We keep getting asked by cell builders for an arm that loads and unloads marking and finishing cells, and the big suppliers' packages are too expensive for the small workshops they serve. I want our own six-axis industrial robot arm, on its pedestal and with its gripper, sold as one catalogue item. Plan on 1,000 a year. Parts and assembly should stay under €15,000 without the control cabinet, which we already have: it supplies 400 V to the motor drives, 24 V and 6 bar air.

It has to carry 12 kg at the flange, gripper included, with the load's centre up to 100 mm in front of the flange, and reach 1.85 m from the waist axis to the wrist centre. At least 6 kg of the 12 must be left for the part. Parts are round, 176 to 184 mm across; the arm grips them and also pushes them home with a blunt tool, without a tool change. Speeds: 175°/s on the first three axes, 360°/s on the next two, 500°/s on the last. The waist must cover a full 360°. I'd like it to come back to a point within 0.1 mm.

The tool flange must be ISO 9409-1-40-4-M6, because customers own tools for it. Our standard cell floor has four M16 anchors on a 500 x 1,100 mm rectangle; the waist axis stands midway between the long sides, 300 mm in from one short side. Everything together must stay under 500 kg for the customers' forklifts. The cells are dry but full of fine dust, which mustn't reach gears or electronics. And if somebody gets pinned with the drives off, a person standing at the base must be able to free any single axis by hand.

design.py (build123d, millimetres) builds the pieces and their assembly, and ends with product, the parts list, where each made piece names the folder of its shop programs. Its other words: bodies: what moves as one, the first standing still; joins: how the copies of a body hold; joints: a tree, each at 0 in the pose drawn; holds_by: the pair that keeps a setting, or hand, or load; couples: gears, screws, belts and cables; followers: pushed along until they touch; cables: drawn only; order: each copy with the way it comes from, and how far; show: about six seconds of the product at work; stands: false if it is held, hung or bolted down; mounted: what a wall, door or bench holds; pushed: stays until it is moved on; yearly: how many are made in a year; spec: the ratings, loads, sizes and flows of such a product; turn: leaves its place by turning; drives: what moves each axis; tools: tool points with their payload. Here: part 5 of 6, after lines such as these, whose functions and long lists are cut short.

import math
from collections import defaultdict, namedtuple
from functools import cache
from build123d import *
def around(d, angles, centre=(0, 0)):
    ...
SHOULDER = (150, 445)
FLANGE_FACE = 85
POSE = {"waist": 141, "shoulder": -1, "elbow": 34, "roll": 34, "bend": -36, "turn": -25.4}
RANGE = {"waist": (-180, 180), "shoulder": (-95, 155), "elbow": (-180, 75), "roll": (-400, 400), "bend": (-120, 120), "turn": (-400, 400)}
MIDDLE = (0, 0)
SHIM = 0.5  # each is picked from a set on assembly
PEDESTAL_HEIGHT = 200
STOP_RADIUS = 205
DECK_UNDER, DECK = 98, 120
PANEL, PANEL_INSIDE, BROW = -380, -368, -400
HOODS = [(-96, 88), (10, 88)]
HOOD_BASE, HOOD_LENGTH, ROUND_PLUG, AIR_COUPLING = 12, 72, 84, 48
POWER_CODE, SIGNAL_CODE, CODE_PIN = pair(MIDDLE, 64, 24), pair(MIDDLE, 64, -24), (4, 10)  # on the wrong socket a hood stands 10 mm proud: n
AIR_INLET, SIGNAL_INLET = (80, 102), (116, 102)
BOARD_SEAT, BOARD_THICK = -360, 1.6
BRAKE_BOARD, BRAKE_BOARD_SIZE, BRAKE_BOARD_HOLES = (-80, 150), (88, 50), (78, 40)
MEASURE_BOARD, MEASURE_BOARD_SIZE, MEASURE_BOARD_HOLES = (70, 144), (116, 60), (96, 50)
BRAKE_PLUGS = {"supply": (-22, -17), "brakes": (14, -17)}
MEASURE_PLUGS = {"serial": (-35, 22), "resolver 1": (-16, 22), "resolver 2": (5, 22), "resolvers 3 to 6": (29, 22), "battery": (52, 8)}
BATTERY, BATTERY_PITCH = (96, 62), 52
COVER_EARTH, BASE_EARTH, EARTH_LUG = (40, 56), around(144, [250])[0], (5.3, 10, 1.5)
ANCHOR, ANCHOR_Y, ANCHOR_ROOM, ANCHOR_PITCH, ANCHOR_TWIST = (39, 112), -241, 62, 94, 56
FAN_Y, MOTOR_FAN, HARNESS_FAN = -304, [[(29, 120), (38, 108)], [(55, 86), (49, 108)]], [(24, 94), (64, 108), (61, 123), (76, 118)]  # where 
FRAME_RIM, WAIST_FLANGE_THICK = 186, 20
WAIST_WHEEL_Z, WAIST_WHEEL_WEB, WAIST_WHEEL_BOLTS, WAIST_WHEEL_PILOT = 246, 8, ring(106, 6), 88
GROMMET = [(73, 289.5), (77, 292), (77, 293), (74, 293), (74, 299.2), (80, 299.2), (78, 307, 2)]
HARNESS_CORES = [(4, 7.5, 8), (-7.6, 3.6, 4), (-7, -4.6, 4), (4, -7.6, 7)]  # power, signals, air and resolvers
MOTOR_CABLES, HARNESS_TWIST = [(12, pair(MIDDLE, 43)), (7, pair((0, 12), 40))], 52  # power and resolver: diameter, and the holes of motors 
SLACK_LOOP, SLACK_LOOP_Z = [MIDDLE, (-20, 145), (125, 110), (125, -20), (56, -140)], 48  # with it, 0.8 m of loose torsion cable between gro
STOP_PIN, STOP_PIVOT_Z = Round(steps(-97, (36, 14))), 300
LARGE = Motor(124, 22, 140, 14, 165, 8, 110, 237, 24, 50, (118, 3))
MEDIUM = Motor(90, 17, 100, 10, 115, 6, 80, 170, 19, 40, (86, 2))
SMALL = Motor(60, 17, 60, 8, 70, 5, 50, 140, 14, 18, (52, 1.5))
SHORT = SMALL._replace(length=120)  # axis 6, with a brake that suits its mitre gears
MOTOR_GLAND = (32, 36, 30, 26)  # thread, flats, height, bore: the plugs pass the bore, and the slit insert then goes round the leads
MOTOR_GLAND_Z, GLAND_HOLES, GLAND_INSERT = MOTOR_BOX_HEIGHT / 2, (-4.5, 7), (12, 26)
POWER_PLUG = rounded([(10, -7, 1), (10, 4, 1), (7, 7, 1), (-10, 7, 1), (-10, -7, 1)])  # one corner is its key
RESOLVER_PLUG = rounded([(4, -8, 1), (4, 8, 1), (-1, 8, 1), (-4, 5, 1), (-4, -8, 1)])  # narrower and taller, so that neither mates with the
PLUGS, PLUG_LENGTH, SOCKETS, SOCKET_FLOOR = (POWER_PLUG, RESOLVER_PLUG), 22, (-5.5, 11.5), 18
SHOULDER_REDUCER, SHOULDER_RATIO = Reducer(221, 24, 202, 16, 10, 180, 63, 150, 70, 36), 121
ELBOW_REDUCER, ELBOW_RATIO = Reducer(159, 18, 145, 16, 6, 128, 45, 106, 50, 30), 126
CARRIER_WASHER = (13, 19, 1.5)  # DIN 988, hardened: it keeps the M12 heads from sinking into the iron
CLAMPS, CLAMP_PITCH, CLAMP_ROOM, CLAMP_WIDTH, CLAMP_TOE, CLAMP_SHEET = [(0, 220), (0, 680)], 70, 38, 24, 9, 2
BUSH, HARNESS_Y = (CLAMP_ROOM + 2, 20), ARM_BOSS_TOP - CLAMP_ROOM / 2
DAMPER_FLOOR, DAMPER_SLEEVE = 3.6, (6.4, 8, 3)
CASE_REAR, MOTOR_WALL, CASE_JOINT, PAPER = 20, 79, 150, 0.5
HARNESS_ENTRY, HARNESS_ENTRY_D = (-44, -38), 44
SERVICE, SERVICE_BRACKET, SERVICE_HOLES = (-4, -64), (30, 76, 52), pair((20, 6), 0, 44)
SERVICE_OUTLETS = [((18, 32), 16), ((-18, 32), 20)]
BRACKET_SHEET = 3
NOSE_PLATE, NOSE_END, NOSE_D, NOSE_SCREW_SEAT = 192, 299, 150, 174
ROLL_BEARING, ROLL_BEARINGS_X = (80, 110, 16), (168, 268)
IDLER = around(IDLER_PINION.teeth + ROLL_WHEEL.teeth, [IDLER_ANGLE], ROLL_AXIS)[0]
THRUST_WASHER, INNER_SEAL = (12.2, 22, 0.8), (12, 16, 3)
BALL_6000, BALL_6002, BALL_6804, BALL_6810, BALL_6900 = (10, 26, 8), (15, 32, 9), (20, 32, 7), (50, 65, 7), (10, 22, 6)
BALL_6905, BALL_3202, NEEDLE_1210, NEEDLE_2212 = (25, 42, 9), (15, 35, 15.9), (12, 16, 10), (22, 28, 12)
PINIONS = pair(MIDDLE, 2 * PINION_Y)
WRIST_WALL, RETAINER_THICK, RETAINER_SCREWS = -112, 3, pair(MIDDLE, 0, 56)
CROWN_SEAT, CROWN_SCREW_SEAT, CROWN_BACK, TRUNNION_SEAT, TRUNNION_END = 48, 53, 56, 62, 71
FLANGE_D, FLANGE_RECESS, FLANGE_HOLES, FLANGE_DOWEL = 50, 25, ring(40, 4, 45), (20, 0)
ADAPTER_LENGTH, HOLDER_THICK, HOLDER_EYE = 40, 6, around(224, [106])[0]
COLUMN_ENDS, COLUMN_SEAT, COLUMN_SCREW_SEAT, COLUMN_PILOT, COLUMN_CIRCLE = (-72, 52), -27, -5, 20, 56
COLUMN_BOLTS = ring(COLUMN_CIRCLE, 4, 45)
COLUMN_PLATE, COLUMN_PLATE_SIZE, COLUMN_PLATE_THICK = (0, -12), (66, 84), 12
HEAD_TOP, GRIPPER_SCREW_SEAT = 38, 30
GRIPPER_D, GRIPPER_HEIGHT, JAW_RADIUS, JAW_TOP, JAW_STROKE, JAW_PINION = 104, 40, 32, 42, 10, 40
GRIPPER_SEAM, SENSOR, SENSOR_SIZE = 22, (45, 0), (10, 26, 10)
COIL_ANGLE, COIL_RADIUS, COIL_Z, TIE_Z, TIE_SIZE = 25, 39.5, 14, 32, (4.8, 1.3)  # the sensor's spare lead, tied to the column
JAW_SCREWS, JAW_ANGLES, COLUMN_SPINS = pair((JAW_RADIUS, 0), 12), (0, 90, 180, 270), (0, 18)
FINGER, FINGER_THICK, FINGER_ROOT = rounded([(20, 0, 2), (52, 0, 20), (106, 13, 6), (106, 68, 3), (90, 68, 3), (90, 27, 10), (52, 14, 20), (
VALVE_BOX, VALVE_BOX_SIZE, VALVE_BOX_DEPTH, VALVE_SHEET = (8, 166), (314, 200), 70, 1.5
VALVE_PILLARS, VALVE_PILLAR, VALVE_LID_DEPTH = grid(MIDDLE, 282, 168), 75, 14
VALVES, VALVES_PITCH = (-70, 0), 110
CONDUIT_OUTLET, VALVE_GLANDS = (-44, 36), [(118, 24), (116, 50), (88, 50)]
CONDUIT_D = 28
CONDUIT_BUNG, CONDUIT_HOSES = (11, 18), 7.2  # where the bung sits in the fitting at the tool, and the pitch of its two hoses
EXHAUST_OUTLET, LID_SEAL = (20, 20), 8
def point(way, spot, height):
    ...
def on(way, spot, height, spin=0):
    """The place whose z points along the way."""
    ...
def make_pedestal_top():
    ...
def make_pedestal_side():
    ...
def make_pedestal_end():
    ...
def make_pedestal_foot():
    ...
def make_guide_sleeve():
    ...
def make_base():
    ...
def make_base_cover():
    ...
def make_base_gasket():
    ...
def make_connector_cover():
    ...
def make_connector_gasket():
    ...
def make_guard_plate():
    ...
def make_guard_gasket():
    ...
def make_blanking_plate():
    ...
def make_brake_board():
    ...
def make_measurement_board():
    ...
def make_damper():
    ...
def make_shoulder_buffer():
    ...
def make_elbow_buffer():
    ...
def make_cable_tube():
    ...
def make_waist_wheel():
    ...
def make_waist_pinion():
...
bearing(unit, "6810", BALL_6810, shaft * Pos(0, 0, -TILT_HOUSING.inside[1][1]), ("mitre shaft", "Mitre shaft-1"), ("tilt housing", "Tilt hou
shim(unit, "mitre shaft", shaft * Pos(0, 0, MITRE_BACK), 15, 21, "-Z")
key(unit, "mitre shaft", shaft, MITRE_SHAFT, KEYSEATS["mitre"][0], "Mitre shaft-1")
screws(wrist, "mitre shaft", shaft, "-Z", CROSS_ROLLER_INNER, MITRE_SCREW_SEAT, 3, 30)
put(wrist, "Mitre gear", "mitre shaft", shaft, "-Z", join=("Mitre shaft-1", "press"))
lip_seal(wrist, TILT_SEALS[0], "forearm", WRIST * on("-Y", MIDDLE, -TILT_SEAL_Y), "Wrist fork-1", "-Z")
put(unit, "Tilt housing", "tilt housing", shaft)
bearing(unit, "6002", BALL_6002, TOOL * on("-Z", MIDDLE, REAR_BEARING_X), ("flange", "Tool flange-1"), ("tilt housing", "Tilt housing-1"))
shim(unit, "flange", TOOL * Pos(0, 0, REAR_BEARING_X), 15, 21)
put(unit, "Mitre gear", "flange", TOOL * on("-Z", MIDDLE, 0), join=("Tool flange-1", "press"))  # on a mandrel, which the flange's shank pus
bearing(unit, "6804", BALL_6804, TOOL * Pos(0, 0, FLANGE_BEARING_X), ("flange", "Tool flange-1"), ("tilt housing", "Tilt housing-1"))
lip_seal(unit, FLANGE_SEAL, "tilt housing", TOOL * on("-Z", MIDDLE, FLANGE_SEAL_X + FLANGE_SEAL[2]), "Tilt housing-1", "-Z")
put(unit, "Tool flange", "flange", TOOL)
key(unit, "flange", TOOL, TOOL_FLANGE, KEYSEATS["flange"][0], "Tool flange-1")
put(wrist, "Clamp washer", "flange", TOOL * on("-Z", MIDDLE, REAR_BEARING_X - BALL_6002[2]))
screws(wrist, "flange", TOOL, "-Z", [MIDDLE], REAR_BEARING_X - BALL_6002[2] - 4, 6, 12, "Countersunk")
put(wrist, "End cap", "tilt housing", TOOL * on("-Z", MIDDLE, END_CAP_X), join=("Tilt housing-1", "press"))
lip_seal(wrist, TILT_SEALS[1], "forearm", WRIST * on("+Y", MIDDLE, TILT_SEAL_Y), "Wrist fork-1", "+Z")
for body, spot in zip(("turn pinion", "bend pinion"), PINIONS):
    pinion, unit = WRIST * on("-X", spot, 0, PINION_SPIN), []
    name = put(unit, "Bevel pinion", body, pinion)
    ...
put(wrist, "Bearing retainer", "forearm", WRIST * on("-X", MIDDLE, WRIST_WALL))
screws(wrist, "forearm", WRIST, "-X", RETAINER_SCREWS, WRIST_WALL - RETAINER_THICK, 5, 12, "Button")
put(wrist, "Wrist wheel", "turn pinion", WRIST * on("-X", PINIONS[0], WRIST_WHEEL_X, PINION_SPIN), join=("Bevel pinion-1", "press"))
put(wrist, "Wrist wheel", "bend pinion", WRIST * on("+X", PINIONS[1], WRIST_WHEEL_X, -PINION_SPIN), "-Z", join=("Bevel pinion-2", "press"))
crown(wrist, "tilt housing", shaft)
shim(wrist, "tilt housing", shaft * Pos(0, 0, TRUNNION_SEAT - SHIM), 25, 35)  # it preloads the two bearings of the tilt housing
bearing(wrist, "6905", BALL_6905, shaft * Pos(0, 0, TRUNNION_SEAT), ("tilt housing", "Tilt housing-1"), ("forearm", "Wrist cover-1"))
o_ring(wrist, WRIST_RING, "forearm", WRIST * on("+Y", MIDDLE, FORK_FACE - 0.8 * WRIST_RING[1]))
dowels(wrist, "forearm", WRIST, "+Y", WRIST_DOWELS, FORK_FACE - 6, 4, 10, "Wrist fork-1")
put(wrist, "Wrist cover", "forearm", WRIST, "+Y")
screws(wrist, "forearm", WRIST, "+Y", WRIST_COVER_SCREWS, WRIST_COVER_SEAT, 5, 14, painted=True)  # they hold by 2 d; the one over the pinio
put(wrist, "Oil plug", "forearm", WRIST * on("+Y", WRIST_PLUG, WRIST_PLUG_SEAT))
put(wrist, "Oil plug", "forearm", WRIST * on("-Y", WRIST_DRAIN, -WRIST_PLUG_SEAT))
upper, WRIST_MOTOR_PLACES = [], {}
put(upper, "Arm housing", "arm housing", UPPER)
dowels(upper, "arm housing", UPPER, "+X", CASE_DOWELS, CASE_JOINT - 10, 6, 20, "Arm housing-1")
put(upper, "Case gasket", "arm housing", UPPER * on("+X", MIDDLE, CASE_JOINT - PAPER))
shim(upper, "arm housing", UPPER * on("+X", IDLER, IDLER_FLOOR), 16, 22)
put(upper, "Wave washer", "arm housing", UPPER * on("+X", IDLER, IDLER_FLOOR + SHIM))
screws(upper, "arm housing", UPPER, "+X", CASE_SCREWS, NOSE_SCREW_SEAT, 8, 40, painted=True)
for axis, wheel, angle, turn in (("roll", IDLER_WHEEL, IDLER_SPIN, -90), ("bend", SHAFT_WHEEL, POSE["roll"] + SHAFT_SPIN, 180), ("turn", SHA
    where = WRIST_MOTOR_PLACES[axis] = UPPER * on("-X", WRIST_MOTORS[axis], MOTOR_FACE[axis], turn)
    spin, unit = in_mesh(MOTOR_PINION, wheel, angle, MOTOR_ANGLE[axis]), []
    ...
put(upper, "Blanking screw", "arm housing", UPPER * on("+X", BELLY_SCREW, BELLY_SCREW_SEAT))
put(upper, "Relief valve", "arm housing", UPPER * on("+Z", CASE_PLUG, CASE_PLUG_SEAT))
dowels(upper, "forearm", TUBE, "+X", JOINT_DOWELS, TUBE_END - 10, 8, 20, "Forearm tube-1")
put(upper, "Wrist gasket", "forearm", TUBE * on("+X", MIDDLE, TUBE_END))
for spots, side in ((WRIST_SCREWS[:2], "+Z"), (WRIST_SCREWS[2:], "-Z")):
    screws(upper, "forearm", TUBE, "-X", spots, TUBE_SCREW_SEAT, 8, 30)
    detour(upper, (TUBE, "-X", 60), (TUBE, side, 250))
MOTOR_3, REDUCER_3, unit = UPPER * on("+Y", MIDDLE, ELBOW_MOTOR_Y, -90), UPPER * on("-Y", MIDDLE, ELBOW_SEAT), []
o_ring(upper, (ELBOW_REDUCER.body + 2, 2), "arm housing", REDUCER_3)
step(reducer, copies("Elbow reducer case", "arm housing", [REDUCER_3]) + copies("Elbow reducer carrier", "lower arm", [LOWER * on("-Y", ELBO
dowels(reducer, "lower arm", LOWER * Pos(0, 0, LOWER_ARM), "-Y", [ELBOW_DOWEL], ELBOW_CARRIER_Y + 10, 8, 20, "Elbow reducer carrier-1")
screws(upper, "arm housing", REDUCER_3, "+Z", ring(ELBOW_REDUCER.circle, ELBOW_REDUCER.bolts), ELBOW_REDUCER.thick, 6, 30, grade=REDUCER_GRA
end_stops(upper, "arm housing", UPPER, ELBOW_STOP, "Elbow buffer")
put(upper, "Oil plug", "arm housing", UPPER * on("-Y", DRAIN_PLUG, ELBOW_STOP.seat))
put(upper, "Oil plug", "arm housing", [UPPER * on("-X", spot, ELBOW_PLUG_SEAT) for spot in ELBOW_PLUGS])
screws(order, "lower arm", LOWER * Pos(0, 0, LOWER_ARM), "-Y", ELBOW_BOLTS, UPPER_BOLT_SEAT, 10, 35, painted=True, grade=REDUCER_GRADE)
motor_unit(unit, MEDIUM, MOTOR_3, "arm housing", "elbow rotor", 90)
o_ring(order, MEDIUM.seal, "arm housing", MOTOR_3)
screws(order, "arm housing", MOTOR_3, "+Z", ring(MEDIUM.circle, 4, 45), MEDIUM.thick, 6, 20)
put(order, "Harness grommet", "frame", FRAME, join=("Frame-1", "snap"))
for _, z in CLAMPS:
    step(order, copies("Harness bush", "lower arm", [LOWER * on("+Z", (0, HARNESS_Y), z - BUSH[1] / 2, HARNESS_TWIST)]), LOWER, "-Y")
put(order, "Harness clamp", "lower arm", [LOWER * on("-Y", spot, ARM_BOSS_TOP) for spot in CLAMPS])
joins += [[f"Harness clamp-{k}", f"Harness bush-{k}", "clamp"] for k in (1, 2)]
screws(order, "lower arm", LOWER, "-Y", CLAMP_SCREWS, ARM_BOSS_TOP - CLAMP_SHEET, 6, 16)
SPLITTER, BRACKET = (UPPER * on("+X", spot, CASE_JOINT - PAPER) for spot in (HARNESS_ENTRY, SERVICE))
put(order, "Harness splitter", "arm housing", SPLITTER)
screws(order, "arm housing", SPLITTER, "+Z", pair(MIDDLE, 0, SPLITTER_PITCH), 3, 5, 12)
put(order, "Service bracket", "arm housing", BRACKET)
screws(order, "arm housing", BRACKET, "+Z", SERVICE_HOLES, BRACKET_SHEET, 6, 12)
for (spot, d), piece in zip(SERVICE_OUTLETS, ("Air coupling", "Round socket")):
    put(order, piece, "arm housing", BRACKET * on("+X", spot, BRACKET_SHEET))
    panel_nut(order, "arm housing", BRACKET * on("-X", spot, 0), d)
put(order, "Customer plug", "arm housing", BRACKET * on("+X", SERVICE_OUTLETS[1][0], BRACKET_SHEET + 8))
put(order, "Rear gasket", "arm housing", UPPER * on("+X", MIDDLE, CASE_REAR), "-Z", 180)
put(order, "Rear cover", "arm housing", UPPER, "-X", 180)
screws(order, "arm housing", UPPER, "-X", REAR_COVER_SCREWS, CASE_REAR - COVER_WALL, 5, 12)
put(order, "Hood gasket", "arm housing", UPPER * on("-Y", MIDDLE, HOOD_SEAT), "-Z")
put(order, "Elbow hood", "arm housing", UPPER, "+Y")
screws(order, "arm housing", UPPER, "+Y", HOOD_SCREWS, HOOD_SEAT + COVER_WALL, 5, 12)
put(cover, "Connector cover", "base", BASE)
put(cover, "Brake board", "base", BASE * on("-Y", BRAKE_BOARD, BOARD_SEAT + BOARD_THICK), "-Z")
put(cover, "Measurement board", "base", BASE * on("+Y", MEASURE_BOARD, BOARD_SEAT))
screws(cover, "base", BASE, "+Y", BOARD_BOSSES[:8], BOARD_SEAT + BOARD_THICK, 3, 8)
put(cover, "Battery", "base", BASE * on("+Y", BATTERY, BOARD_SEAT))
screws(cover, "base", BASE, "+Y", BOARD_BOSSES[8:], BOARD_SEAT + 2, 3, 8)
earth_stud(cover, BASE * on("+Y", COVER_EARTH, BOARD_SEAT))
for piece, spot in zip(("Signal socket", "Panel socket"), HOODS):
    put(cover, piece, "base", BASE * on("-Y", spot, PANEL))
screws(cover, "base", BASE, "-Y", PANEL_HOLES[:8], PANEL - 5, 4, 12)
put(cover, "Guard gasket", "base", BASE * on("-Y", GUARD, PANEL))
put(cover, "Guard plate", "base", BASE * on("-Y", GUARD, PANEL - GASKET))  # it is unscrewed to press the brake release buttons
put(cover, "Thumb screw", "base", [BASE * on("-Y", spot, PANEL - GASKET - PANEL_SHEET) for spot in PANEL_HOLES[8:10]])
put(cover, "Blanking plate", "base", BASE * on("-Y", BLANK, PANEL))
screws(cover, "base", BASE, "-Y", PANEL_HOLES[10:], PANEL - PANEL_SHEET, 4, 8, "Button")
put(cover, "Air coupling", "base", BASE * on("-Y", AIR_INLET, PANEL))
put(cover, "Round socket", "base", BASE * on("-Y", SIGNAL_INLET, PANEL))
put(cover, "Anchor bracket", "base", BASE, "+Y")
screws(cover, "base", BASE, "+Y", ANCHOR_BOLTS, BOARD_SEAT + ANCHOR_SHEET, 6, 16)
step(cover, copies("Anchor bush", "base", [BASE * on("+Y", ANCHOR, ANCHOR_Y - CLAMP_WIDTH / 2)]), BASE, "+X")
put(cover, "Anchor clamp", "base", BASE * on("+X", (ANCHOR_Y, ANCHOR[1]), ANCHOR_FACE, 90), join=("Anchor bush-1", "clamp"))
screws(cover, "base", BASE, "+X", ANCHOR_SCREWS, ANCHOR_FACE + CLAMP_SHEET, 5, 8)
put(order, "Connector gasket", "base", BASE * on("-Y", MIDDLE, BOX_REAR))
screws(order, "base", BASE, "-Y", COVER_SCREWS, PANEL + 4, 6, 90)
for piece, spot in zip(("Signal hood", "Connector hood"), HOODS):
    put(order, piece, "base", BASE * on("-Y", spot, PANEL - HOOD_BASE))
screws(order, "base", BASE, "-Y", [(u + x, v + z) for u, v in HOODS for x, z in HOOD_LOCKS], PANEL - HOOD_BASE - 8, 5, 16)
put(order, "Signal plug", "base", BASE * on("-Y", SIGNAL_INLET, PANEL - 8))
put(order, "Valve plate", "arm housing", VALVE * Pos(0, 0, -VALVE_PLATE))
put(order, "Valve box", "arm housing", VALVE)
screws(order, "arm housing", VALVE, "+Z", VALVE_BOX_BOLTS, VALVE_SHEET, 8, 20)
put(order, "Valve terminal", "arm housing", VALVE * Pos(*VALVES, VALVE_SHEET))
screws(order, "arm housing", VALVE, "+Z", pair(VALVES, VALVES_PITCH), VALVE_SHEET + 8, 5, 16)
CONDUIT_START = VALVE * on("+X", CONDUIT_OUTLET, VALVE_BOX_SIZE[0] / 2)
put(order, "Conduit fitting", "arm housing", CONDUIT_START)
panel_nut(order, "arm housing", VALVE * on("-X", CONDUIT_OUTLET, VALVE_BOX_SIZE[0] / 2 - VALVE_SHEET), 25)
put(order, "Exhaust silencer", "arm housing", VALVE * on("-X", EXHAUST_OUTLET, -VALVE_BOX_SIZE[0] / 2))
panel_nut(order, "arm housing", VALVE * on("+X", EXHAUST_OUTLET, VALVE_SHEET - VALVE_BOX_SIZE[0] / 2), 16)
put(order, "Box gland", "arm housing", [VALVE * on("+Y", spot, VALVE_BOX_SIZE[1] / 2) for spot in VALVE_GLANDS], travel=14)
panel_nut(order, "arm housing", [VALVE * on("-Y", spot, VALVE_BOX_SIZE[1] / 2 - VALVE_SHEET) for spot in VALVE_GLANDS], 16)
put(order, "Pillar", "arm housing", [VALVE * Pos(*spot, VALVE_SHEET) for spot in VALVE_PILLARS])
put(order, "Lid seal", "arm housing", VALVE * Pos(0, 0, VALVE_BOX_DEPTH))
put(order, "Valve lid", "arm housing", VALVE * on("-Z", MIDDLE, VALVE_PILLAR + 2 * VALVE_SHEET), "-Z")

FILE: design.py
screws(order, "arm housing", VALVE, "+Z", VALVE_PILLARS, VALVE_PILLAR + 2 * VALVE_SHEET, 5, 10, "Button")
HOLDER = TOOL * Pos(0, 0, FLANGE_FACE)
dowels(order, "flange", TOOL, "+Z", [FLANGE_DOWEL], FLANGE_FACE - 7, 6, 20, "Tool flange-1")
put(order, "Conduit holder", "flange", HOLDER)
put(order, "Tool adapter", "flange", HOLDER * Pos(0, 0, HOLDER_THICK))
put(order, "Conduit fitting", "flange", HOLDER * on("-Z", HOLDER_EYE, 0), travel=14)
panel_nut(order, "flange", HOLDER * on("+Z", HOLDER_EYE, HOLDER_THICK), 25)
put(order, "Conduit bung", "flange", HOLDER * on("-Z", HOLDER_EYE, 0), "-Z", 40, ("Conduit fitting-2", "press"))

# The gripper; its fingers and the conduit's holder clear the wrist at both ends of axis 5 with axis 6 at a quarter turn
GRIP = HOLDER * on("-Y", (0, HOLDER_THICK + ADAPTER_LENGTH + COLUMN_PLATE_THICK - COLUMN_SEAT), 0)

HEAD, GRIPPER = (GRIP * on(way, MIDDLE, end, spin) for way, end, spin in zip(("-Z", "+Z"), COLUMN_ENDS, COLUMN_SPINS))
JAWS = {f"jaw {k + 1}": GRIPPER * Rot(0, 0, angle) for k, angle in enumerate(JAW_ANGLES)}
put(order, "Column plate", "flange", GRIP * on("-Y", MIDDLE, COLUMN_SEAT), "-Z")
put(order, "Gripper column", "flange", GRIP, "+Y")
screws(order, "flange", GRIP, "+Y", FLANGE_HOLES, COLUMN_SCREW_SEAT, 6, 90)
put(order, "Cable tie", "flange", GRIP * on("+Z", MIDDLE, TIE_Z, COIL_ANGLE), travel=40, join=("Gripper column-1", "tie"))
put(order, "Setting head", "flange", HEAD)
step(order, copies("Gripper body", "flange", [GRIPPER]) + copies("Gripper sensor", "flange", [GRIPPER]) + copies("Gripper pinion", "gripper pinion", [GRIPPER]) + [copies("Gripper jaw", jaw, [where])[0] for jaw, where in JAWS.items()], GRIPPER)
screws(order, "flange", HEAD, "+Z", COLUMN_BOLTS, HEAD_TOP, 6, 50)
screws(order, "flange", GRIPPER, "+Z", COLUMN_BOLTS, GRIPPER_SCREW_SEAT, 6, 40)
for jaw, where in JAWS.items():
    put(order, "Finger", jaw, where * on("-Y", (0, JAW_TOP), FINGER_THICK / 2), "+Y")
    screws(order, jaw, where, "+Z", JAW_SCREWS, JAW_TOP + FINGER_ROOT, 5, 25)


# ---- Cables: a way is a list of corners (body, point), which are rounded as widely as their legs allow
cables = []
PALE, ORANGE, GREY, RUBBER = "#d9dad6 plastic", "#e8511c plastic", "#a9a8a4 plastic", "black rubber"


def way_on(body, frame, *corners):
    return [(body, (frame * Pos(corner)).position) for corner in corners]


def legs(way):
    return [b - a for (_, a), (_, b) in zip(way, way[1:])]


def beside(way, offset):
    """The way of one cable in a bundle, from its offset at the first corner."""
    headings, corners = [leg.normalized() for leg in legs(way)], []
    for (body, corner), before, after in zip(way, headings[:1] + headings, headings + headings[-1:]):
        mitre = (before + after).normalized()
        corners.append((body, corner + offset - before * offset.dot(mitre) / before.dot(mitre)))
        offset -= mitre * 2 * offset.dot(mitre)
    return corners


def cable(d, finish, way):
    runs = legs(way)
    bends = [0, *(math.tan(math.radians(a.get_angle(b)) / 2) + 1e-9 for a, b in zip(runs, runs[1:])), 0]
    radii = [run.length / (a + b) for run, a, b in zip(runs, bends, bends[1:])]
    stations = [(*way[0], runs[0])]
    for k, (body, corner) in enumerate(way[1:-1]):
        before, after, r = runs[k].normalized(), runs[k + 1].normalized(), min(*radii[k:k + 2], 400)
        crown = corner + (after - before) * r * (1 + bends[k + 1] ** 2 - math.hypot(1, bends[k + 1])) / (2 * bends[k + 1])
        stations += [(body, corner - before * r * bends[k + 1], before), *[(body, crown, before + after)] * (bends[k + 1] > 0.5), (body, corner + after * r * bends[k + 1], after)]
    stations.append((*way[-1], runs[-1]))
    stations = [a for a, b in zip(stations, stations[1:]) if (a[1] - b[1]).length > 1] + stations[-1:]
    cables.append({"d": d, "finish": finish, "through": [[body, list(at), list(to.normalized())] for body, at, to in stations]})


def to_plug(body, where, motor, k, run):
    return way_on(body, where, *[(SOCKET_FLOOR - PLUG_LENGTH - x, SOCKETS[k], socket_height(motor)) for x in (run, run - 23, 0)])


def on_board(board, plugs, name):
    x, y = plugs[name]
    return board[0] + x, BOARD_SEAT + BOARD_THICK, board[1] + (y if board is BRAKE_BOARD else -y)


def up_the_base(terminal, fan, way):
    """From a terminal in the connector cover, by its spot in the fan, through the anchor and loosely round the base's floor, to where a way begins in the cable tube."""
    (x, _, z), tube = terminal, way[0][1]
    clamped = [point("Y", ANCHOR, ANCHOR_Y + run) for run in (44, CLAMP_WIDTH / 2, -CLAMP_WIDTH / 2, -29)]
    loop = beside(way_on("base", BASE, (0, 0, DECK_UNDER + 6), *[(*spot, SLACK_LOOP_Z) for spot in SLACK_LOOP], *clamped), Vector(tube.X, tube.Y))
    return way_on("base", BASE, terminal, (x, -340, z), point("Y", fan, FAN_Y)) + loop[::-1] + way


# The floor cables and the air hose, as far as the floor
GLAND_END, SOCKET_BACK = PANEL - HOOD_BASE - HOOD_LENGTH - 28, PANEL + 22
for d, finish, (x, z), y, droop in (
    (10, PALE, (HOODS[0][0] + 4, HOODS[0][1] + 4), GLAND_END, [(-50, -545, 45), (45, -555, -12), (150, -560, -75), (230, -570, None)]),
    (10, PALE, (HOODS[0][0] - 4, HOODS[0][1] - 4), GLAND_END, [(-66, -555, 30), (35, -570, -26), (140, -580, -80), (220, -590, None)]),
    (20, PALE, HOODS[1], GLAND_END, [(45, -590, 50), (150, -630, -30), (250, -640, None)]),
    (8, GREY, SIGNAL_INLET, PANEL - 8 - ROUND_PLUG, [(122, -530, 30), (135, -530, -70), (170, -530, None)]),
    (8, RUBBER, AIR_INLET, PANEL - AIR_COUPLING, [(115, -495, 30), (201, -505, -88), (260, -505, None)]),
):
    droop = [(u, v, d / 2 - PEDESTAL_HEIGHT if w is None else w) for u, v, w in droop]
    cable(d, finish, way_on("base", BASE, (x, y, z), (x, y - 20 - d, z), *droop, (380, *droop[-1][1:])))

# Inside the connector cover
(SIGNAL_X, SOCKET_Z), POWER_X = HOODS[0], HOODS[1][0]
for d, finish, start, end, depth in (
    (6, GREY, (SIGNAL_X + 24, SOCKET_BACK, SOCKET_Z + 8), on_board(MEASURE_BOARD, MEASURE_PLUGS, "serial"), -330),
    (5, GREY, (POWER_X - 30, SOCKET_BACK, SOCKET_Z - 8), on_board(BRAKE_BOARD, BRAKE_PLUGS, "supply"), -310),
    (6, GREY, (POWER_X - 20, SOCKET_BACK, SOCKET_Z + 10), on_board(BRAKE_BOARD, BRAKE_PLUGS, "brakes"), -320),
    *[(2, finish, (BATTERY[0] + 10, BOARD_SEAT + 54, BATTERY[1] + 6 - 3 * pole), tuple(Vector(0, 0, 1.2 * pole) + on_board(MEASURE_BOARD, MEASURE_PLUGS, "battery")), -290 + 2 * pole)
      for finish, pole in (("red plastic", 1), (RUBBER, -1))],
):
    cable(d, finish, way_on("base", BASE, start, (start[0], depth, start[2]), (end[0], depth, end[2]), end))

# Protective earth, from the power socket to the cover and the base
EARTH, EARTH_HEAD = "#8fb832 plastic", EARTH_LUG[2] + 5
x, z = POWER_X + 12, SOCKET_Z - 10
cable(4, EARTH, way_on("base", BASE, (x, SOCKET_BACK, z), (x, -330, z), point("Y", COVER_EARTH, -330), point("Y", COVER_EARTH, BOARD_SEAT + EARTH_HEAD)))
x, z = POWER_X - 11, SOCKET_Z + 11
cable(4, EARTH, way_on("base", BASE, (x, SOCKET_BACK, z), (x, -250, z), (x, -160, 74), (*BASE_EARTH, 74), (*BASE_EARTH, DECK_UNDER - EARTH_HEAD)))

# Motors 1 and 2: power with brake, and resolver with thermistor
for k, (where, loop) in enumerate((
    (MOTOR_1, [(-160, 150, None), (-160, 156, 420), (-95, 95, 350)]),
    (MOTOR_2, [(12, None, SHOULDER[1]), (40, 275, 310), (20, 170, 305), (10, 90, 345)]),
)):
    way = way_on("frame", where, *[(x - LARGE.flats / 2, 0, socket_height(LARGE)) for x in (20, -25)])
    gland = (FRAME.inverse() * Pos(way[0][1])).position
    way += way_on("frame", FRAME, [p if c is None else c for c, p in zip(loop[0], gland)], *loop[1:])
    terminals = [(POWER_X + 24, SOCKET_BACK, SOCKET_Z + 7 - 14 * k), on_board(MEASURE_BOARD, MEASURE_PLUGS, f"resolver {k + 1}")]
    for (d, spots), socket, side, terminal, fan in zip(MOTOR_CABLES, SOCKETS, GLAND_HOLES, terminals, MOTOR_FAN[k]):
        run = way_on("frame", where, *[(SOCKET_FLOOR - PLUG_LENGTH - x, socket, socket_height(LARGE)) for x in (0, 10)]) + beside(way, Vector(along(where, "+Y")) * side)
        cable(d, PALE, up_the_base(terminal, fan, way_on("frame", FRAME, (*spots[k], GROMMET[-1][1]), (*spots[k], loop[-1][2])) + run[::-1]))

# The arm's harness: up through axis 1, round the shoulder, along the lower arm and round the elbow
HARNESS = way_on("frame", FRAME, (0, 0, GROMMET[-1][1]), (0, 0, 410), (-2, -165, 294), (10, -272, 292))
HARNESS += way_on("lower arm", LOWER, (-25, -300, -20), (0, -290, 80), (0, HARNESS_Y, 165), *[(0, HARNESS_Y, z + k * CLAMP_WIDTH / 2) for (_, z), k in zip(CLAMPS, (-1, 1))], (0, HARNESS_Y, 740), (10, -310, 905))
HARNESS += way_on("arm housing", UPPER, (170, -260, 85), (232, -130, 60))
ENTRY_Y, ENTRY_Z = HARNESS_ENTRY
AIR_OUTLET, SIGNAL_OUTLET = (BRACKET * on("+X", spot, BRACKET_SHEET) for spot, _ in SERVICE_OUTLETS)
for d, finish, terminal, core, tail in (
    (16, ORANGE, (POWER_X + 2, SOCKET_BACK, SOCKET_Z), 0, way_on("arm housing", UPPER, (262, ENTRY_Y - 8, ENTRY_Z + 9), (CASE_JOINT + 13, ENTRY_Y - 8, ENTRY_Z + 9))),
    (14, RUBBER, on_board(MEASURE_BOARD, MEASURE_PLUGS, "resolvers 3 to 6"), 3, way_on("arm housing", UPPER, (272, ENTRY_Y - 8, ENTRY_Z - 9), (CASE_JOINT + 13, ENTRY_Y - 8, ENTRY_Z - 9))),
    (8, RUBBER, (AIR_INLET[0], PANEL + 10, AIR_INLET[1]), 2, way_on("arm housing", AIR_OUTLET, (0, 0, -85), (0, 0, -10))),
    (8, RUBBER, (SIGNAL_INLET[0], PANEL + 10, SIGNAL_INLET[1]), 1, way_on("arm housing", SIGNAL_OUTLET, (0, 0, -90), (0, 0, -10))),
):
    cable(d, finish, up_the_base(terminal, HARNESS_FAN[core], beside(HARNESS, (FRAME * Pos(*HARNESS_CORES[core][:2])).position - FRAME.position)) + tail)

# From the splitter to motors 3 to 6
LEADS = [("bend", 0), ("bend", 1), ("roll", 0), ("roll", 1), ("turn", 0), ("turn", 1), ("elbow", 0), ("elbow", 1)]
for n, (axis, k) in enumerate(LEADS):
    y, z = ENTRY_Y + 4 - 8 * k, ENTRY_Z + 12 - 8 * (n // 2)
    way = way_on("arm housing", UPPER, (CASE_JOINT - 20, y, z), (106 - 8 * k, y, z))
    if axis == "elbow":
        tail = to_plug("arm housing", MOTOR_3, MEDIUM, k, 52)
        way += way_on("arm housing", UPPER, (106 - 8 * k, 26 - 8 * k, -60), (10 - 8 * k, 34 - 8 * k, -62 - 6 * k))
    else:
        tail, lane = to_plug("arm housing", WRIST_MOTOR_PLACES[axis], SHORT if axis == "turn" else SMALL, k, 44), 9 * (n // 2) - 5.5
        level = (UPPER.inverse() * Pos(tail[0][1])).position.Z
        way += way_on("arm housing", UPPER, (106 - 8 * k, lane + 26 - 7 * k, z), *[(u + 6.5 * k, lane + v, w) for u, v, w in ((50, 22, z + 12), (50, 18, 50), (46, 0, 88), (46, 0, level))])
    cable(5 if k else 7, GREY if k else ORANGE, way + tail)

# Air, signals and an earth bond to the valve box, and two hoses on into the conduit
VALVE_PORTS = VALVES[0] + (VALVES_PITCH - 14) / 2
for d, (x, z), start, port in zip((8, 10, 5), VALVE_GLANDS[::-1], (
    way_on("arm housing", AIR_OUTLET, (0, 0, AIR_COUPLING), (0, 0, 115)),
    way_on("arm housing", SIGNAL_OUTLET, (0, 0, 8 + ROUND_PLUG), (0, 0, 145)),
    way_on("arm housing", BRACKET, *[(SERVICE_HOLES[1][0] + run, SERVICE_HOLES[1][1], BRACKET_SHEET + 3) for run in (5, 100)]),
), (24, -20, 0)):
    cable(d, RUBBER, start + way_on("arm housing", VALVE, (x, 110 + 8 * d, z), (x, port, z), (30, port, 20), (VALVE_PORTS, port, 20)))
for side in (-3.2, 3.2):
    cable(6, GREY, way_on("arm housing", VALVE, (VALVE_PORTS, -30, 19 + side), (30, -30, 19 + side), *[(x, CONDUIT_OUTLET[0], CONDUIT_OUTLET[1] + side) for x in (100, VALVE_BOX_SIZE[0] / 2)]))
cable(8, GREY, way_on("arm housing", VALVE, *[(x, *EXHAUST_OUTLET) for x in (VALVES[0] - (VALVES_PITCH - 14) / 2, -135, 10 - VALVE_BOX_SIZE[0] / 2)]))  # the valves' exhaust
CONDUIT_END = HOLDER * on("-Z", HOLDER_EYE, 0)
CONDUIT = way_on("arm housing", CONDUIT_START, (0, 0, 20), (0, 0, 66)) + way_on("arm housing", UPPER, (335, 160, 128), (465, 125, -5), (600, 50, -48), (640, -88, 15))
CONDUIT += way_on("forearm", UPPER, (650, -110, 150))
cable(CONDUIT_D, "black plastic", CONDUIT + way_on("flange", CONDUIT_END, (0, 0, 95), (0, 0, 20)))
for side in (-1, 1):
    way = way_on("flange", CONDUIT_END, (CONDUIT_HOSES / 2 * side, 0, 18), (CONDUIT_HOSES / 2 * side, 0, -20))
    way += way_on("flange", GRIP, (-60, -22, -96 + 3 * side), (-66, 28 + 6 * side, -88), (-66, 30 + 6 * side, -10))
    cable(6, GREY, way + way_on("flange", GRIPPER, *[(-GRIPPER_D / 2 - run, 10 * side, 14) for run in (42, 10)]))

# The jaw sensor's three-core lead: two spare turns on the column, then through the conduit to an input of the valve terminal
coil = [(COIL_RADIUS, (52 - k / 2) * math.sin(math.radians(30 * k)), COIL_Z + (23 - k / 3.5) * math.cos(math.radians(30 * k))) for k in range(3, 27)]
way = way_on("flange", GRIPPER, *[(SENSOR[0], SENSOR_SIZE[1] / 2 + run, -SENSOR_SIZE[2] / 2) for run in (0, 9)])
way += way_on("flange", GRIP, *[(*around(2 * r, [COIL_ANGLE + angle])[0], z) for r, angle, z in [(46, 40, 32), *coil, (45, 42, 2), (52, 62, -70), (56, 10, -110), (56, -60, -104)]])
cable(3, PALE, way + way_on("flange", CONDUIT_END, *[(0, -6, run) for run in (-26, -10, 18)]))
cable(3, PALE, way_on("arm housing", VALVE, (VALVE_PORTS, -35, 19), (30, -35, 19), *[(x, CONDUIT_OUTLET[0] - 6, CONDUIT_OUTLET[1]) for x in (100, VALVE_BOX_SIZE[0] / 2)]))

if __name__ == "__main__":
    assembly = Compound(children=[
        places["Frame"][0] * make_frame(),  # Frame-1
        places["Shaft seal 70x90x10"][0] * make_shaft_seal(70, 90, 10),  # Shaft seal 70x90x10-1
        places["Stop pin"][0] * make_stop_pin(),  # Stop pin-1
        places["Cap screw M10x70"][0] * make_cap_screw(10, 70),  # Cap screw M10x70-1
        places["Waist reducer case"][0] * make_waist_reducer_case(),  # Waist reducer case-1
        places["Waist reducer carrier"][0] * make_waist_reducer_carrier(),  # Waist reducer carrier-1
        places["Waist reducer input"][0] * make_waist_reducer_input(),  # Waist reducer input-1
        places["Waist wheel"][0] * make_waist_wheel(),  # Waist wheel-1

        *[place * piece for piece in [make_cap_screw(6, 16)] for place in places["Cap screw M6x16"]],  # Cap screw M6x16
        places["O ring 240x3"][0] * make_o_ring(240, 3),  # O ring 240x3-1
        *[place * piece for piece in [make_cap_screw(10, 35)] for place in places["Cap screw M10x35"]],  # Cap screw M10x35
        places["Base"][0] * make_base(),  # Base-1
        *[place * piece for piece in [make_o_ring(118, 3)] for place in places["O ring 118x3"]],  # O ring 118x3
        *[place * piece for piece in [make_damper()] for place in places["Damper"]],  # Damper
        *[place * piece for piece in [make_ring(*DAMPER_SLEEVE)] for place in places["Damper sleeve"]],  # Damper sleeve
        *[place * piece for piece in [make_washer(6)] for place in places["Washer M6"]],  # Washer M6
        *[place * piece for piece in [make_button_screw(6, 16)] for place in places["Button screw M6x16"]],  # Button screw M6x16
        places["Blind plug"][0] * make_blind_plug(),  # Blind plug-1
        *[place * piece for piece in [make_oil_plug()] for place in places["Blanking screw"]],  # Blanking screw
        places["Drain screw"][0] * make_drain_plug(),  # Drain screw-1
        *[place * piece for piece in [make_ring(*CARRIER_WASHER)] for place in places["Carrier washer"]],  # Carrier washer
        *[place * piece for piece in [make_cap_screw(12, 40)] for place in places["Cap screw M12x40"]],  # Cap screw M12x40
        places["O ring 72x2"][0] * make_o_ring(72, 2),  # O ring 72x2-1
        places["Cable tube"][0] * make_cable_tube(),  # Cable tube-1
        *[place * piece for piece in [make_cap_screw(5, 16)] for place in places["Cap screw M5x16"]],  # Cap screw M5x16
        *[place * piece for piece in [make_ring(*EARTH_LUG)] for place in places["Earth lug"]],  # Earth lug
        *[place * piece for piece in [make_cap_screw(5, 8)] for place in places["Cap screw M5x8"]],  # Cap screw M5x8
        places["Base gasket"][0] * make_base_gasket(),  # Base gasket-1
        places["Base cover"][0] * make_base_cover(),  # Base cover-1
        *[place * piece for piece in [make_button_screw(5, 10)] for place in places["Button screw M5x10"]],  # Button screw M5x10
        *[place * piece for piece in [make_pedestal_foot()] for place in places["Pedestal foot"]],  # Pedestal foot
        *[place * piece for piece in [make_pedestal_end()] for place in places["Pedestal end"]],  # Pedestal end
        *[place * piece for piece in [make_pedestal_side()] for place in places["Pedestal side"]],  # Pedestal side
        places["Pedestal top"][0] * make_pedestal_top(),  # Pedestal top-1
        *[place * piece for piece in [make_guide_sleeve()] for place in places["Guide sleeve"]],  # Guide sleeve
        *[place * piece for piece in [make_washer(16)] for place in places["Washer M16"]],  # Washer M16
        *[place * piece for piece in [make_cap_screw(16, 75)] for place in places["Cap screw M16x75"]],  # Cap screw M16x75
        *[place * piece for piece in [make_motor_case(LARGE)] for place in places["Large motor case"]],  # Large motor case
        *[place * piece for piece in [make_motor_stator(LARGE)] for place in places["Large motor stator"]],  # Large motor stator
        *[place * piece for piece in [make_motor_brake(LARGE)] for place in places["Large motor brake"]],  # Large motor brake
        *[place * piece for piece in [make_motor_resolver(LARGE)] for place in places["Large motor resolver"]],  # Large motor resolver
        *[place * piece for piece in [make_motor_bearing(LARGE)] for place in places["Large motor bearing"]],  # Large motor bearing
        *[place * piece for piece in [make_motor_rotor(LARGE)] for place in places["Large motor rotor"]],  # Large motor rotor
        *[place * piece for piece in [make_motor_plug(POWER_PLUG)] for place in places["Motor plug"]],  # Motor plug
        *[place * piece for piece in [make_motor_plug(RESOLVER_PLUG)] for place in places["Resolver plug"]],  # Resolver plug
        places["Waist pinion"][0] * make_waist_pinion(),  # Waist pinion-1
        places["Pinion washer"][0] * make_ring(8.4, 32, 3),  # Pinion washer-1
        *[place * piece for piece in [make_cap_screw(8, 20)] for place in places["Cap screw M8x20"]],  # Cap screw M8x20
        *[place * piece for piece in [make_cap_screw(8, 25)] for place in places["Cap screw M8x25"]],  # Cap screw M8x25
        *[place * piece for piece in [make_cap_screw(8, 35)] for place in places["Cap screw M8x35"]],  # Cap screw M8x35
        *[place * piece for piece in [make_motor_box_gasket()] for place in places["Motor box gasket"]],  # Motor box gasket
        *[place * piece for piece in [make_motor_box()] for place in places["Motor box"]],  # Motor box
        *[place * piece for piece in [make_bulkhead(*MOTOR_GLAND)] for place in places["Motor gland"]],  # Motor gland
        *[place * piece for piece in [make_gland_insert()] for place in places["Gland insert"]],  # Gland insert
        *[place * piece for piece in [make_motor_lid_gasket()] for place in places["Motor lid gasket"]],  # Motor lid gasket
        *[place * piece for piece in [make_motor_lid()] for place in places["Motor lid"]],  # Motor lid
        *[place * piece for piece in [make_cap_screw(4, 12)] for place in places["Cap screw M4x12"]],  # Cap screw M4x12
        *[place * piece for piece in [make_oil_plug()] for place in places["Oil plug"]],  # Oil plug
        *[place * piece for piece in [make_shoulder_buffer()] for place in places["Shoulder buffer"]],  # Shoulder buffer
        *[place * piece for piece in [make_button_screw(6, 12)] for place in places["Button screw M6x12"]],  # Button screw M6x12
        places["Magnetic plug"][0] * make_magnetic_plug(),  # Magnetic plug-1
        places["O ring 182x2"][0] * make_o_ring(182, 2),  # O ring 182x2-1
        places["Shoulder reducer case"][0] * make_reducer_case(SHOULDER_REDUCER),  # Shoulder reducer case-1
        places["Shoulder reducer carrier"][0] * make_reducer_carrier(SHOULDER_REDUCER),  # Shoulder reducer carrier-1
        places["Shoulder reducer input"][0] * make_reducer_input(SHOULDER_REDUCER),  # Shoulder reducer input-1
        *[place * piece for piece in [make_cap_screw(10, 40)] for place in places["Cap screw M10x40"]],  # Cap screw M10x40
        places["Dowel 10x24"][0] * make_dowel(10, 24),  # Dowel 10x24-1
        places["Lower arm"][0] * make_lower_arm(),  # Lower arm-1
        places["Outer shaft"][0] * make_outer_shaft(),  # Outer shaft-1
        *[place * piece for piece in [make_needle_bearing(12, 16, 10)] for place in places["Needle bearing 12x16x10"]],  # Needle bearing 12x16x10
        places["Shaft seal 12x16x3"][0] * make_shaft_seal(12, 16, 3),  # Shaft seal 12x16x3-1
        places["Bearing 6905 2RS inner"][0] * make_inner_ring(*BALL_6905),  # Bearing 6905 2RS inner-1
        places["Bearing 6905 2RS outer"][0] * make_outer_ring(*BALL_6905),  # Bearing 6905 2RS outer-1
        places["Tube housing"][0] * make_tube_housing(),  # Tube housing-1
        *[place * piece for piece in [make_inner_ring(*ROLL_BEARING)] for place in places["Bearing 71916 inner"]],  # Bearing 71916 inner
        *[place * piece for piece in [make_outer_ring(*ROLL_BEARING)] for place in places["Bearing 71916 outer"]],  # Bearing 71916 outer
        places["Shaft seal 95x120x12"][0] * make_shaft_seal(95, 120, 12),  # Shaft seal 95x120x12-1
        places["Forearm tube"][0] * make_forearm_tube(),  # Forearm tube-1
        places["Seal sleeve"][0] * make_seal_sleeve(),  # Seal sleeve-1
        places["Bearing spacer"][0] * make_bearing_spacer(),  # Bearing spacer-1
        places["Locknut"][0] * make_locknut(),  # Locknut-1
        places["Shaft seal 25x37x7"][0] * make_shaft_seal(25, 37, 7),  # Shaft seal 25x37x7-1
        *[place * piece for piece in [make_floating_ring(BALL_6905, -1)] for place in places["Bearing 6905 inner"]],  # Bearing 6905 inner
        *[place * piece for piece in [make_floating_ring(BALL_6905, 1)] for place in places["Bearing 6905 outer"]],  # Bearing 6905 outer
        places["Bearing 6000 inner"][0] * make_inner_ring(*BALL_6000),  # Bearing 6000 inner-1
        places["Bearing 6000 outer"][0] * make_outer_ring(*BALL_6000),  # Bearing 6000 outer-1
        places["O ring 42x2"][0] * make_o_ring(42, 2),  # O ring 42x2-1
        places["Roll wheel"][0] * make_roll_wheel(),  # Roll wheel-1
        *[place * piece for piece in [make_cap_screw(6, 25)] for place in places["Cap screw M6x25"]],  # Cap screw M6x25
        places["Idler shaft"][0] * make_idler_shaft(),  # Idler shaft-1
        places["Key 4x10"][0] * make_key(4, 10),  # Key 4x10-1
        places["Idler wheel"][0] * make_idler_wheel(),  # Idler wheel-1
        places["Bearing 6900 inner"][0] * make_floating_ring(BALL_6900, -1),  # Bearing 6900 inner-1
        places["Bearing 6900 outer"][0] * make_floating_ring(BALL_6900, 1),  # Bearing 6900 outer-1
        places["Shaft spacer"][0] * make_shaft_spacer(),  # Shaft spacer-1
        places["Shaft seal 30x40x7"][0] * make_shaft_seal(30, 40, 7),  # Shaft seal 30x40x7-1
        places["Key 3x16"][0] * make_key(3, 16),  # Key 3x16-1
        places["Bend wheel"][0] * make_bend_wheel(),  # Bend wheel-1
        *[place * piece for piece in [make_key(3, 10)] for place in places["Key 3x10"]],  # Key 3x10
        places["Outer gear"][0] * make_outer_gear(),  # Outer gear-1
        places["Inner shaft"][0] * make_inner_shaft(),  # Inner shaft-1
        *[place * piece for piece in [make_ring(*THRUST_WASHER)] for place in places["Thrust washer"]],  # Thrust washer
        places["Turn wheel"][0] * make_turn_wheel(),  # Turn wheel-1
        places["Inner gear"][0] * make_inner_gear(),  # Inner gear-1
        places["Wrist fork"][0] * make_wrist_fork(),  # Wrist fork-1
        places["Cross roller inner"][0] * make_cross_roller_inner(),  # Cross roller inner-1
        places["Cross roller outer"][0] * make_cross_roller_outer(),  # Cross roller outer-1
        *[place * piece for piece in [make_cap_screw(3, 14)] for place in places["Cap screw M3x14"]],  # Cap screw M3x14
        places["Mitre shaft"][0] * make_mitre_shaft(),  # Mitre shaft-1
        *[place * piece for piece in [make_crown_shim()] for place in places["Crown shim"]],  # Crown shim
        *[place * piece for piece in [make_crown_wheel()] for place in places["Crown wheel"]],  # Crown wheel
        *[place * piece for piece in [make_cap_screw(5, 12)] for place in places["Cap screw M5x12"]],  # Cap screw M5x12
        places["Bearing 6810 inner"][0] * make_inner_ring(*BALL_6810),  # Bearing 6810 inner-1
        places["Bearing 6810 outer"][0] * make_outer_ring(*BALL_6810),  # Bearing 6810 outer-1
        *[place * piece for piece in [make_ring(15, 21, SHIM)] for place in places["Shim 15x21"]],  # Shim 15x21
        *[place * piece for piece in [make_cap_screw(3, 30)] for place in places["Cap screw M3x30"]],  # Cap screw M3x30
        *[place * piece for piece in [make_mitre_gear()] for place in places["Mitre gear"]],  # Mitre gear
        places["Shaft seal 95x110x6"][0] * make_shaft_seal(95, 110, 6),  # Shaft seal 95x110x6-1
        places["Tilt housing"][0] * make_tilt_housing(),  # Tilt housing-1
        places["Bearing 6002 inner"][0] * make_inner_ring(*BALL_6002),  # Bearing 6002 inner-1
        places["Bearing 6002 outer"][0] * make_outer_ring(*BALL_6002),  # Bearing 6002 outer-1
        places["Bearing 6804 inner"][0] * make_inner_ring(*BALL_6804),  # Bearing 6804 inner-1
        places["Bearing 6804 outer"][0] * make_outer_ring(*BALL_6804),  # Bearing 6804 outer-1
        places["Shaft seal 22x32x5"][0] * make_shaft_seal(22, 32, 5),  # Shaft seal 22x32x5-1
        places["Tool flange"][0] * make_tool_flange(),  # Tool flange-1
        *[place * piece for piece in [make_key(5, 14)] for place in places["Key 5x14"]],  # Key 5x14
        places["Clamp washer"][0] * make_clamp_washer(),  # Clamp washer-1
        places["Countersunk screw M6x12"][0] * make_countersunk_screw(6, 12),  # Countersunk screw M6x12-1
        places["End cap"][0] * make_end_cap(),  # End cap-1
        places["Shaft seal 100x112x6"][0] * make_shaft_seal(100, 112, 6),  # Shaft seal 100x112x6-1
        *[place * piece for piece in [make_bevel_pinion()] for place in places["Bevel pinion"]],  # Bevel pinion
        *[place * piece for piece in [make_needle_bearing(22, 28, 12)] for place in places["Needle bearing 22x28x12"]],  # Needle bearing 22x28x12
        *[place * piece for piece in [make_pinion_spacer()] for place in places["Pinion spacer"]],  # Pinion spacer
        *[place * piece for piece in [make_inner_ring(*BALL_3202)] for place in places["Bearing 3202 inner"]],  # Bearing 3202 inner
        *[place * piece for piece in [make_outer_ring(*BALL_3202)] for place in places["Bearing 3202 outer"]],  # Bearing 3202 outer
        *[place * piece for piece in [make_key(4, 20)] for place in places["Key 4x20"]],  # Key 4x20
        places["Bearing retainer"][0] * make_bearing_retainer(),  # Bearing retainer-1
        *[place * piece for piece in [make_button_screw(5, 12)] for place in places["Button screw M5x12"]],  # Button screw M5x12
        *[place * piece for piece in [make_wrist_wheel()] for place in places["Wrist wheel"]],  # Wrist wheel
        places["Shim 25x35"][0] * make_ring(25, 35, SHIM),  # Shim 25x35-1
        places["O ring 114x2"][0] * make_o_ring(114, 2),  # O ring 114x2-1
        *[place * piece for piece in [make_dowel(4, 10)] for place in places["Dowel 4x10"]],  # Dowel 4x10
        places["Wrist cover"][0] * make_wrist_cover(),  # Wrist cover-1
        *[place * piece for piece in [make_cap_screw(5, 14)] for place in places["Cap screw M5x14"]],  # Cap screw M5x14
        places["Arm housing"][0] * make_arm_housing(),  # Arm housing-1
        *[place * piece for piece in [make_dowel(6, 20)] for place in places["Dowel 6x20"]],  # Dowel 6x20
        places["Case gasket"][0] * make_case_gasket(),  # Case gasket-1
        places["Shim 16x22"][0] * make_ring(16, 22, SHIM),  # Shim 16x22-1

        places["Wave washer"][0] * make_wave_washer(),  # Wave washer-1
        *[place * piece for piece in [make_cap_screw(8, 40)] for place in places["Cap screw M8x40"]],  # Cap screw M8x40
        *[place * piece for piece in [make_motor_case(SMALL)] for place in places["Small motor case"]],  # Small motor case
        *[place * piece for piece in [make_motor_stator(SMALL)] for place in places["Small motor stator"]],  # Small motor stator
        *[place * piece for piece in [make_motor_brake(SMALL)] for place in places["Small motor brake"]],  # Small motor brake
        *[place * piece for piece in [make_motor_resolver(SMALL)] for place in places["Small motor resolver"]],  # Small motor resolver
        *[place * piece for piece in [make_motor_bearing(SMALL)] for place in places["Small motor bearing"]],  # Small motor bearing
        *[place * piece for piece in [make_motor_rotor(SMALL)] for place in places["Small motor rotor"]],  # Small motor rotor
        *[place * piece for piece in [make_motor_pinion()] for place in places["Motor pinion"]],  # Motor pinion
        places["Short motor case"][0] * make_motor_case(SHORT),  # Short motor case-1
        places["Short motor stator"][0] * make_motor_stator(SHORT),  # Short motor stator-1
        places["Short motor brake"][0] * make_motor_brake(SHORT),  # Short motor brake-1
        places["Short motor resolver"][0] * make_motor_resolver(SHORT),  # Short motor resolver-1
        *[place * piece for piece in [make_motor_bearing(SHORT)] for place in places["Short motor bearing"]],  # Short motor bearing
        places["Short motor rotor"][0] * make_motor_rotor(SHORT),  # Short motor rotor-1
        *[place * piece for piece in [make_o_ring(52, 1.5)] for place in places["O ring 52x1.5"]],  # O ring 52x1.5
        *[place * piece for piece in [make_cap_screw(5, 20)] for place in places["Cap screw M5x20"]],  # Cap screw M5x20
        places["Relief valve"][0] * make_relief_valve(),  # Relief valve-1
        *[place * piece for piece in [make_dowel(8, 20)] for place in places["Dowel 8x20"]],  # Dowel 8x20
        places["Wrist gasket"][0] * make_wrist_gasket(),  # Wrist gasket-1
        *[place * piece for piece in [make_cap_screw(8, 30)] for place in places["Cap screw M8x30"]],  # Cap screw M8x30
        places["O ring 130x2"][0] * make_o_ring(130, 2),  # O ring 130x2-1
        places["Elbow reducer case"][0] * make_reducer_case(ELBOW_REDUCER),  # Elbow reducer case-1
        places["Elbow reducer carrier"][0] * make_reducer_carrier(ELBOW_REDUCER),  # Elbow reducer carrier-1
        places["Elbow reducer input"][0] * make_reducer_input(ELBOW_REDUCER),  # Elbow reducer input-1
        *[place * piece for piece in [make_cap_screw(6, 30)] for place in places["Cap screw M6x30"]],  # Cap screw M6x30
        *[place * piece for piece in [make_elbow_buffer()] for place in places["Elbow buffer"]],  # Elbow buffer
        places["Medium motor case"][0] * make_motor_case(MEDIUM),  # Medium motor case-1
        places["Medium motor stator"][0] * make_motor_stator(MEDIUM),  # Medium motor stator-1
        places["Medium motor brake"][0] * make_motor_brake(MEDIUM),  # Medium motor brake-1
        places["Medium motor resolver"][0] * make_motor_resolver(MEDIUM),  # Medium motor resolver-1
        *[place * piece for piece in [make_motor_bearing(MEDIUM)] for place in places["Medium motor bearing"]],  # Medium motor bearing
        places["Medium motor rotor"][0] * make_motor_rotor(MEDIUM),  # Medium motor rotor-1
        places["O ring 86x2"][0] * make_o_ring(86, 2),  # O ring 86x2-1
        *[place * piece for piece in [make_cap_screw(6, 20)] for place in places["Cap screw M6x20"]],  # Cap screw M6x20
        places["Harness grommet"][0] * make_harness_grommet(),  # Harness grommet-1
        *[place * piece for piece in [make_harness_bush()] for place in places["Harness bush"]],  # Harness bush
        *[place * piece for piece in [make_harness_clamp()] for place in places["Harness clamp"]],  # Harness clamp
        places["Harness splitter"][0] * make_harness_splitter(),  # Harness splitter-1
        places["Service bracket"][0] * make_service_bracket(),  # Service bracket-1
        *[place * piece for piece in [make_cap_screw(6, 12)] for place in places["Cap screw M6x12"]],  # Cap screw M6x12
        *[place * piece for piece in [make_bulkhead(16, 19, AIR_COUPLING)] for place in places["Air coupling"]],  # Air coupling
        *[place * piece for piece in [make_panel_nut(16, 20)] for place in places["Panel nut 16x20"]],  # Panel nut 16x20
        *[place * piece for piece in [make_bulkhead(20, 24, 18)] for place in places["Round socket"]],  # Round socket
        places["Panel nut 20x24"][0] * make_panel_nut(20, 24),  # Panel nut 20x24-1
        places["Customer plug"][0] * make_round_plug(),  # Customer plug-1
        places["Rear gasket"][0] * make_rear_gasket(),  # Rear gasket-1
        places["Rear cover"][0] * make_rear_cover(),  # Rear cover-1
        places["Hood gasket"][0] * make_hood_gasket(),  # Hood gasket-1
        places["Elbow hood"][0] * make_elbow_hood(),  # Elbow hood-1
        places["Connector cover"][0] * make_connector_cover(),  # Connector cover-1
        places["Brake board"][0] * make_brake_board(),  # Brake board-1
        places["Measurement board"][0] * make_measurement_board(),  # Measurement board-1
        *[place * piece for piece in [make_cap_screw(3, 8)] for place in places["Cap screw M3x8"]],  # Cap screw M3x8
        places["Battery"][0] * make_battery(),  # Battery-1
        places["Signal socket"][0] * make_panel_socket(SIGNAL_CODE),  # Signal socket-1
        places["Panel socket"][0] * make_panel_socket(POWER_CODE),  # Panel socket-1
        places["Guard gasket"][0] * make_guard_gasket(),  # Guard gasket-1
        places["Guard plate"][0] * make_guard_plate(),  # Guard plate-1
        *[place * piece for piece in [make_thumb_screw()] for place in places["Thumb screw"]],  # Thumb screw
        *[place * piece for piece in [make_button_screw(4, 8)] for place in places["Button screw M4x8"]],  # Button screw M4x8
        places["Blanking plate"][0] * make_blanking_plate(),  # Blanking plate-1
        places["Anchor bracket"][0] * make_anchor_bracket(),  # Anchor bracket-1
        places["Anchor bush"][0] * make_anchor_bush(),  # Anchor bush-1
        places["Anchor clamp"][0] * make_anchor_clamp(),  # Anchor clamp-1
        places["Connector gasket"][0] * make_connector_gasket(),  # Connector gasket-1
        *[place * piece for piece in [make_cap_screw(6, 90)] for place in places["Cap screw M6x90"]],  # Cap screw M6x90
        places["Signal hood"][0] * make_connector_hood(SIGNAL_CODE),  # Signal hood-1
        places["Connector hood"][0] * make_connector_hood(POWER_CODE),  # Connector hood-1
        places["Signal plug"][0] * make_round_plug(),  # Signal plug-1
        places["Valve plate"][0] * make_valve_plate(),  # Valve plate-1
        places["Valve box"][0] * make_valve_box(),  # Valve box-1
        places["Valve terminal"][0] * make_valve_terminal(),  # Valve terminal-1
        *[place * piece for piece in [make_conduit_fitting()] for place in places["Conduit fitting"]],  # Conduit fitting
        *[place * piece for piece in [make_panel_nut(25, 29)] for place in places["Panel nut 25x29"]],  # Panel nut 25x29
        places["Exhaust silencer"][0] * make_bulkhead(16, 19, 28),  # Exhaust silencer-1
        *[place * piece for piece in [make_bulkhead(16, 19, 20, 11)] for place in places["Box gland"]],  # Box gland
        *[place * piece for piece in [make_pillar()] for place in places["Pillar"]],  # Pillar
        places["Lid seal"][0] * make_lid_seal(),  # Lid seal-1
        places["Valve lid"][0] * make_valve_lid(),  # Valve lid-1
        places["Conduit holder"][0] * make_conduit_holder(),  # Conduit holder-1
        places["Tool adapter"][0] * make_tool_adapter(),  # Tool adapter-1
        places["Conduit bung"][0] * make_conduit_bung(),  # Conduit bung-1
        places["Column plate"][0] * make_column_plate(),  # Column plate-1
        places["Gripper column"][0] * make_gripper_column(),  # Gripper column-1
        places["Cable tie"][0] * make_cable_tie(),  # Cable tie-1
        places["Setting head"][0] * make_setting_head(),  # Setting head-1
        places["Gripper body"][0] * make_gripper_body(),  # Gripper body-1
        places["Gripper sensor"][0] * make_gripper_sensor(),  # Gripper sensor-1
        places["Gripper pinion"][0] * make_gripper_pinion(),  # Gripper pinion-1
        *[place * piece for piece in [make_gripper_jaw()] for place in places["Gripper jaw"]],  # Gripper jaw
        *[place * piece for piece in [make_cap_screw(6, 50)] for place in places["Cap screw M6x50"]],  # Cap screw M6x50
        *[place * piece for piece in [make_cap_screw(6, 40)] for place in places["Cap screw M6x40"]],  # Cap screw M6x40
        *[place * piece for piece in [make_finger()] for place in places["Finger"]],  # Finger
        *[place * piece for piece in [make_cap_screw(5, 25)] for place in places["Cap screw M5x25"]],  # Cap screw M5x25
    ])


def hinge(name, carrier, frame, at, way, moves=None):
    joint = {"name": name, "type": "hinge", "on": carrier, "moves": moves or name, "at": list((frame * Pos(at)).position), "axis": along(frame, way)}
    return {**joint, "range": [end - POSE[name] for end in RANGE[name]]} if name in RANGE else joint


def geared(follows, drive, ratio, follower, driver, **more):
    return {"follows": follows, "drive": drive, "ratio": ratio, "between": [follower, driver], **more}


ORIGIN = (0, 0, 0)
product = {
    "name": "Six-axis industrial robot arm, 12 kg at 1.85 m",
    "yearly": 1000,
    "pieces": pieces,
    "bodies": dict(bodies),
    "joins": joins,  # keys, dowels and seals are drawn as fitted, without the oversize that they are sold with

    "joints": [
        hinge("waist", "base", FRAME, (0, 0, FRAME_RIM), "+Z", "frame"),
        hinge("shoulder", "frame", LOWER, ORIGIN, "+Y", "lower arm"),
        hinge("elbow", "lower arm", UPPER, ORIGIN, "+Y", "arm housing"),
        hinge("roll", "arm housing", TUBE, (NOSE_END, 0, 0), "+X", "forearm"),
        hinge("bend", "forearm", WRIST, ORIGIN, "+Y", "tilt housing"),  # with the gripper on, it reaches both ends only with the flange turned 60 to 90 degrees
        hinge("turn", "tilt housing", TOOL, (0, 0, FLANGE_FACE), "+Z", "flange"),
        hinge("waist wheel", "frame", FRAME, (0, 0, WAIST_WHEEL_Z), "+Z"),
        hinge("waist rotor", "frame", MOTOR_1, ORIGIN, "+Z"),
        hinge("shoulder rotor", "frame", MOTOR_2, ORIGIN, "+Z"),
        hinge("elbow rotor", "arm housing", MOTOR_3, ORIGIN, "+Z"),
        hinge("idler", "arm housing", UPPER, (MOTOR_WALL, *IDLER), "+X"),
        *[hinge(axis + " rotor", "arm housing", where, ORIGIN, "-Z") for axis, where in WRIST_MOTOR_PLACES.items()],
        hinge("outer shaft", "forearm", TUBE, (CASE_JOINT, 0, 0), "+X"),
        hinge("inner shaft", "forearm", TUBE, (CASE_JOINT, 0, 0), "+X"),
        hinge("turn pinion", "forearm", WRIST, (WRIST_WALL, *PINIONS[0]), "+X"),
        hinge("bend pinion", "forearm", WRIST, (WRIST_WALL, *PINIONS[1]), "+X"),
        hinge("mitre shaft", "tilt housing", WRIST, (0, -CROWN_SEAT, 0), "+Y"),
        {**hinge("stop pin", "frame", FRAME, (STOP_RADIUS, 0, STOP_PIVOT_Z), "+X"), "range": [-18, 18], "holds_by": "load"},  # it hangs by its weight until the base's lug swings it to the end of its pocket
        hinge("gripper pinion", "flange", GRIPPER, (0, 0, 20), "+Z"),
        *[{**hinge(jaw, "flange", where, (JAW_RADIUS, 0, 30), "+X"), "type": "slide", "range": [-JAW_STROKE / 2, JAW_STROKE / 2]} for jaw, where in JAWS.items()],
    ],
    "followers": [{"joint": "stop pin", "between": ["Stop pin-1", "Base-1"], "pushed": True}],
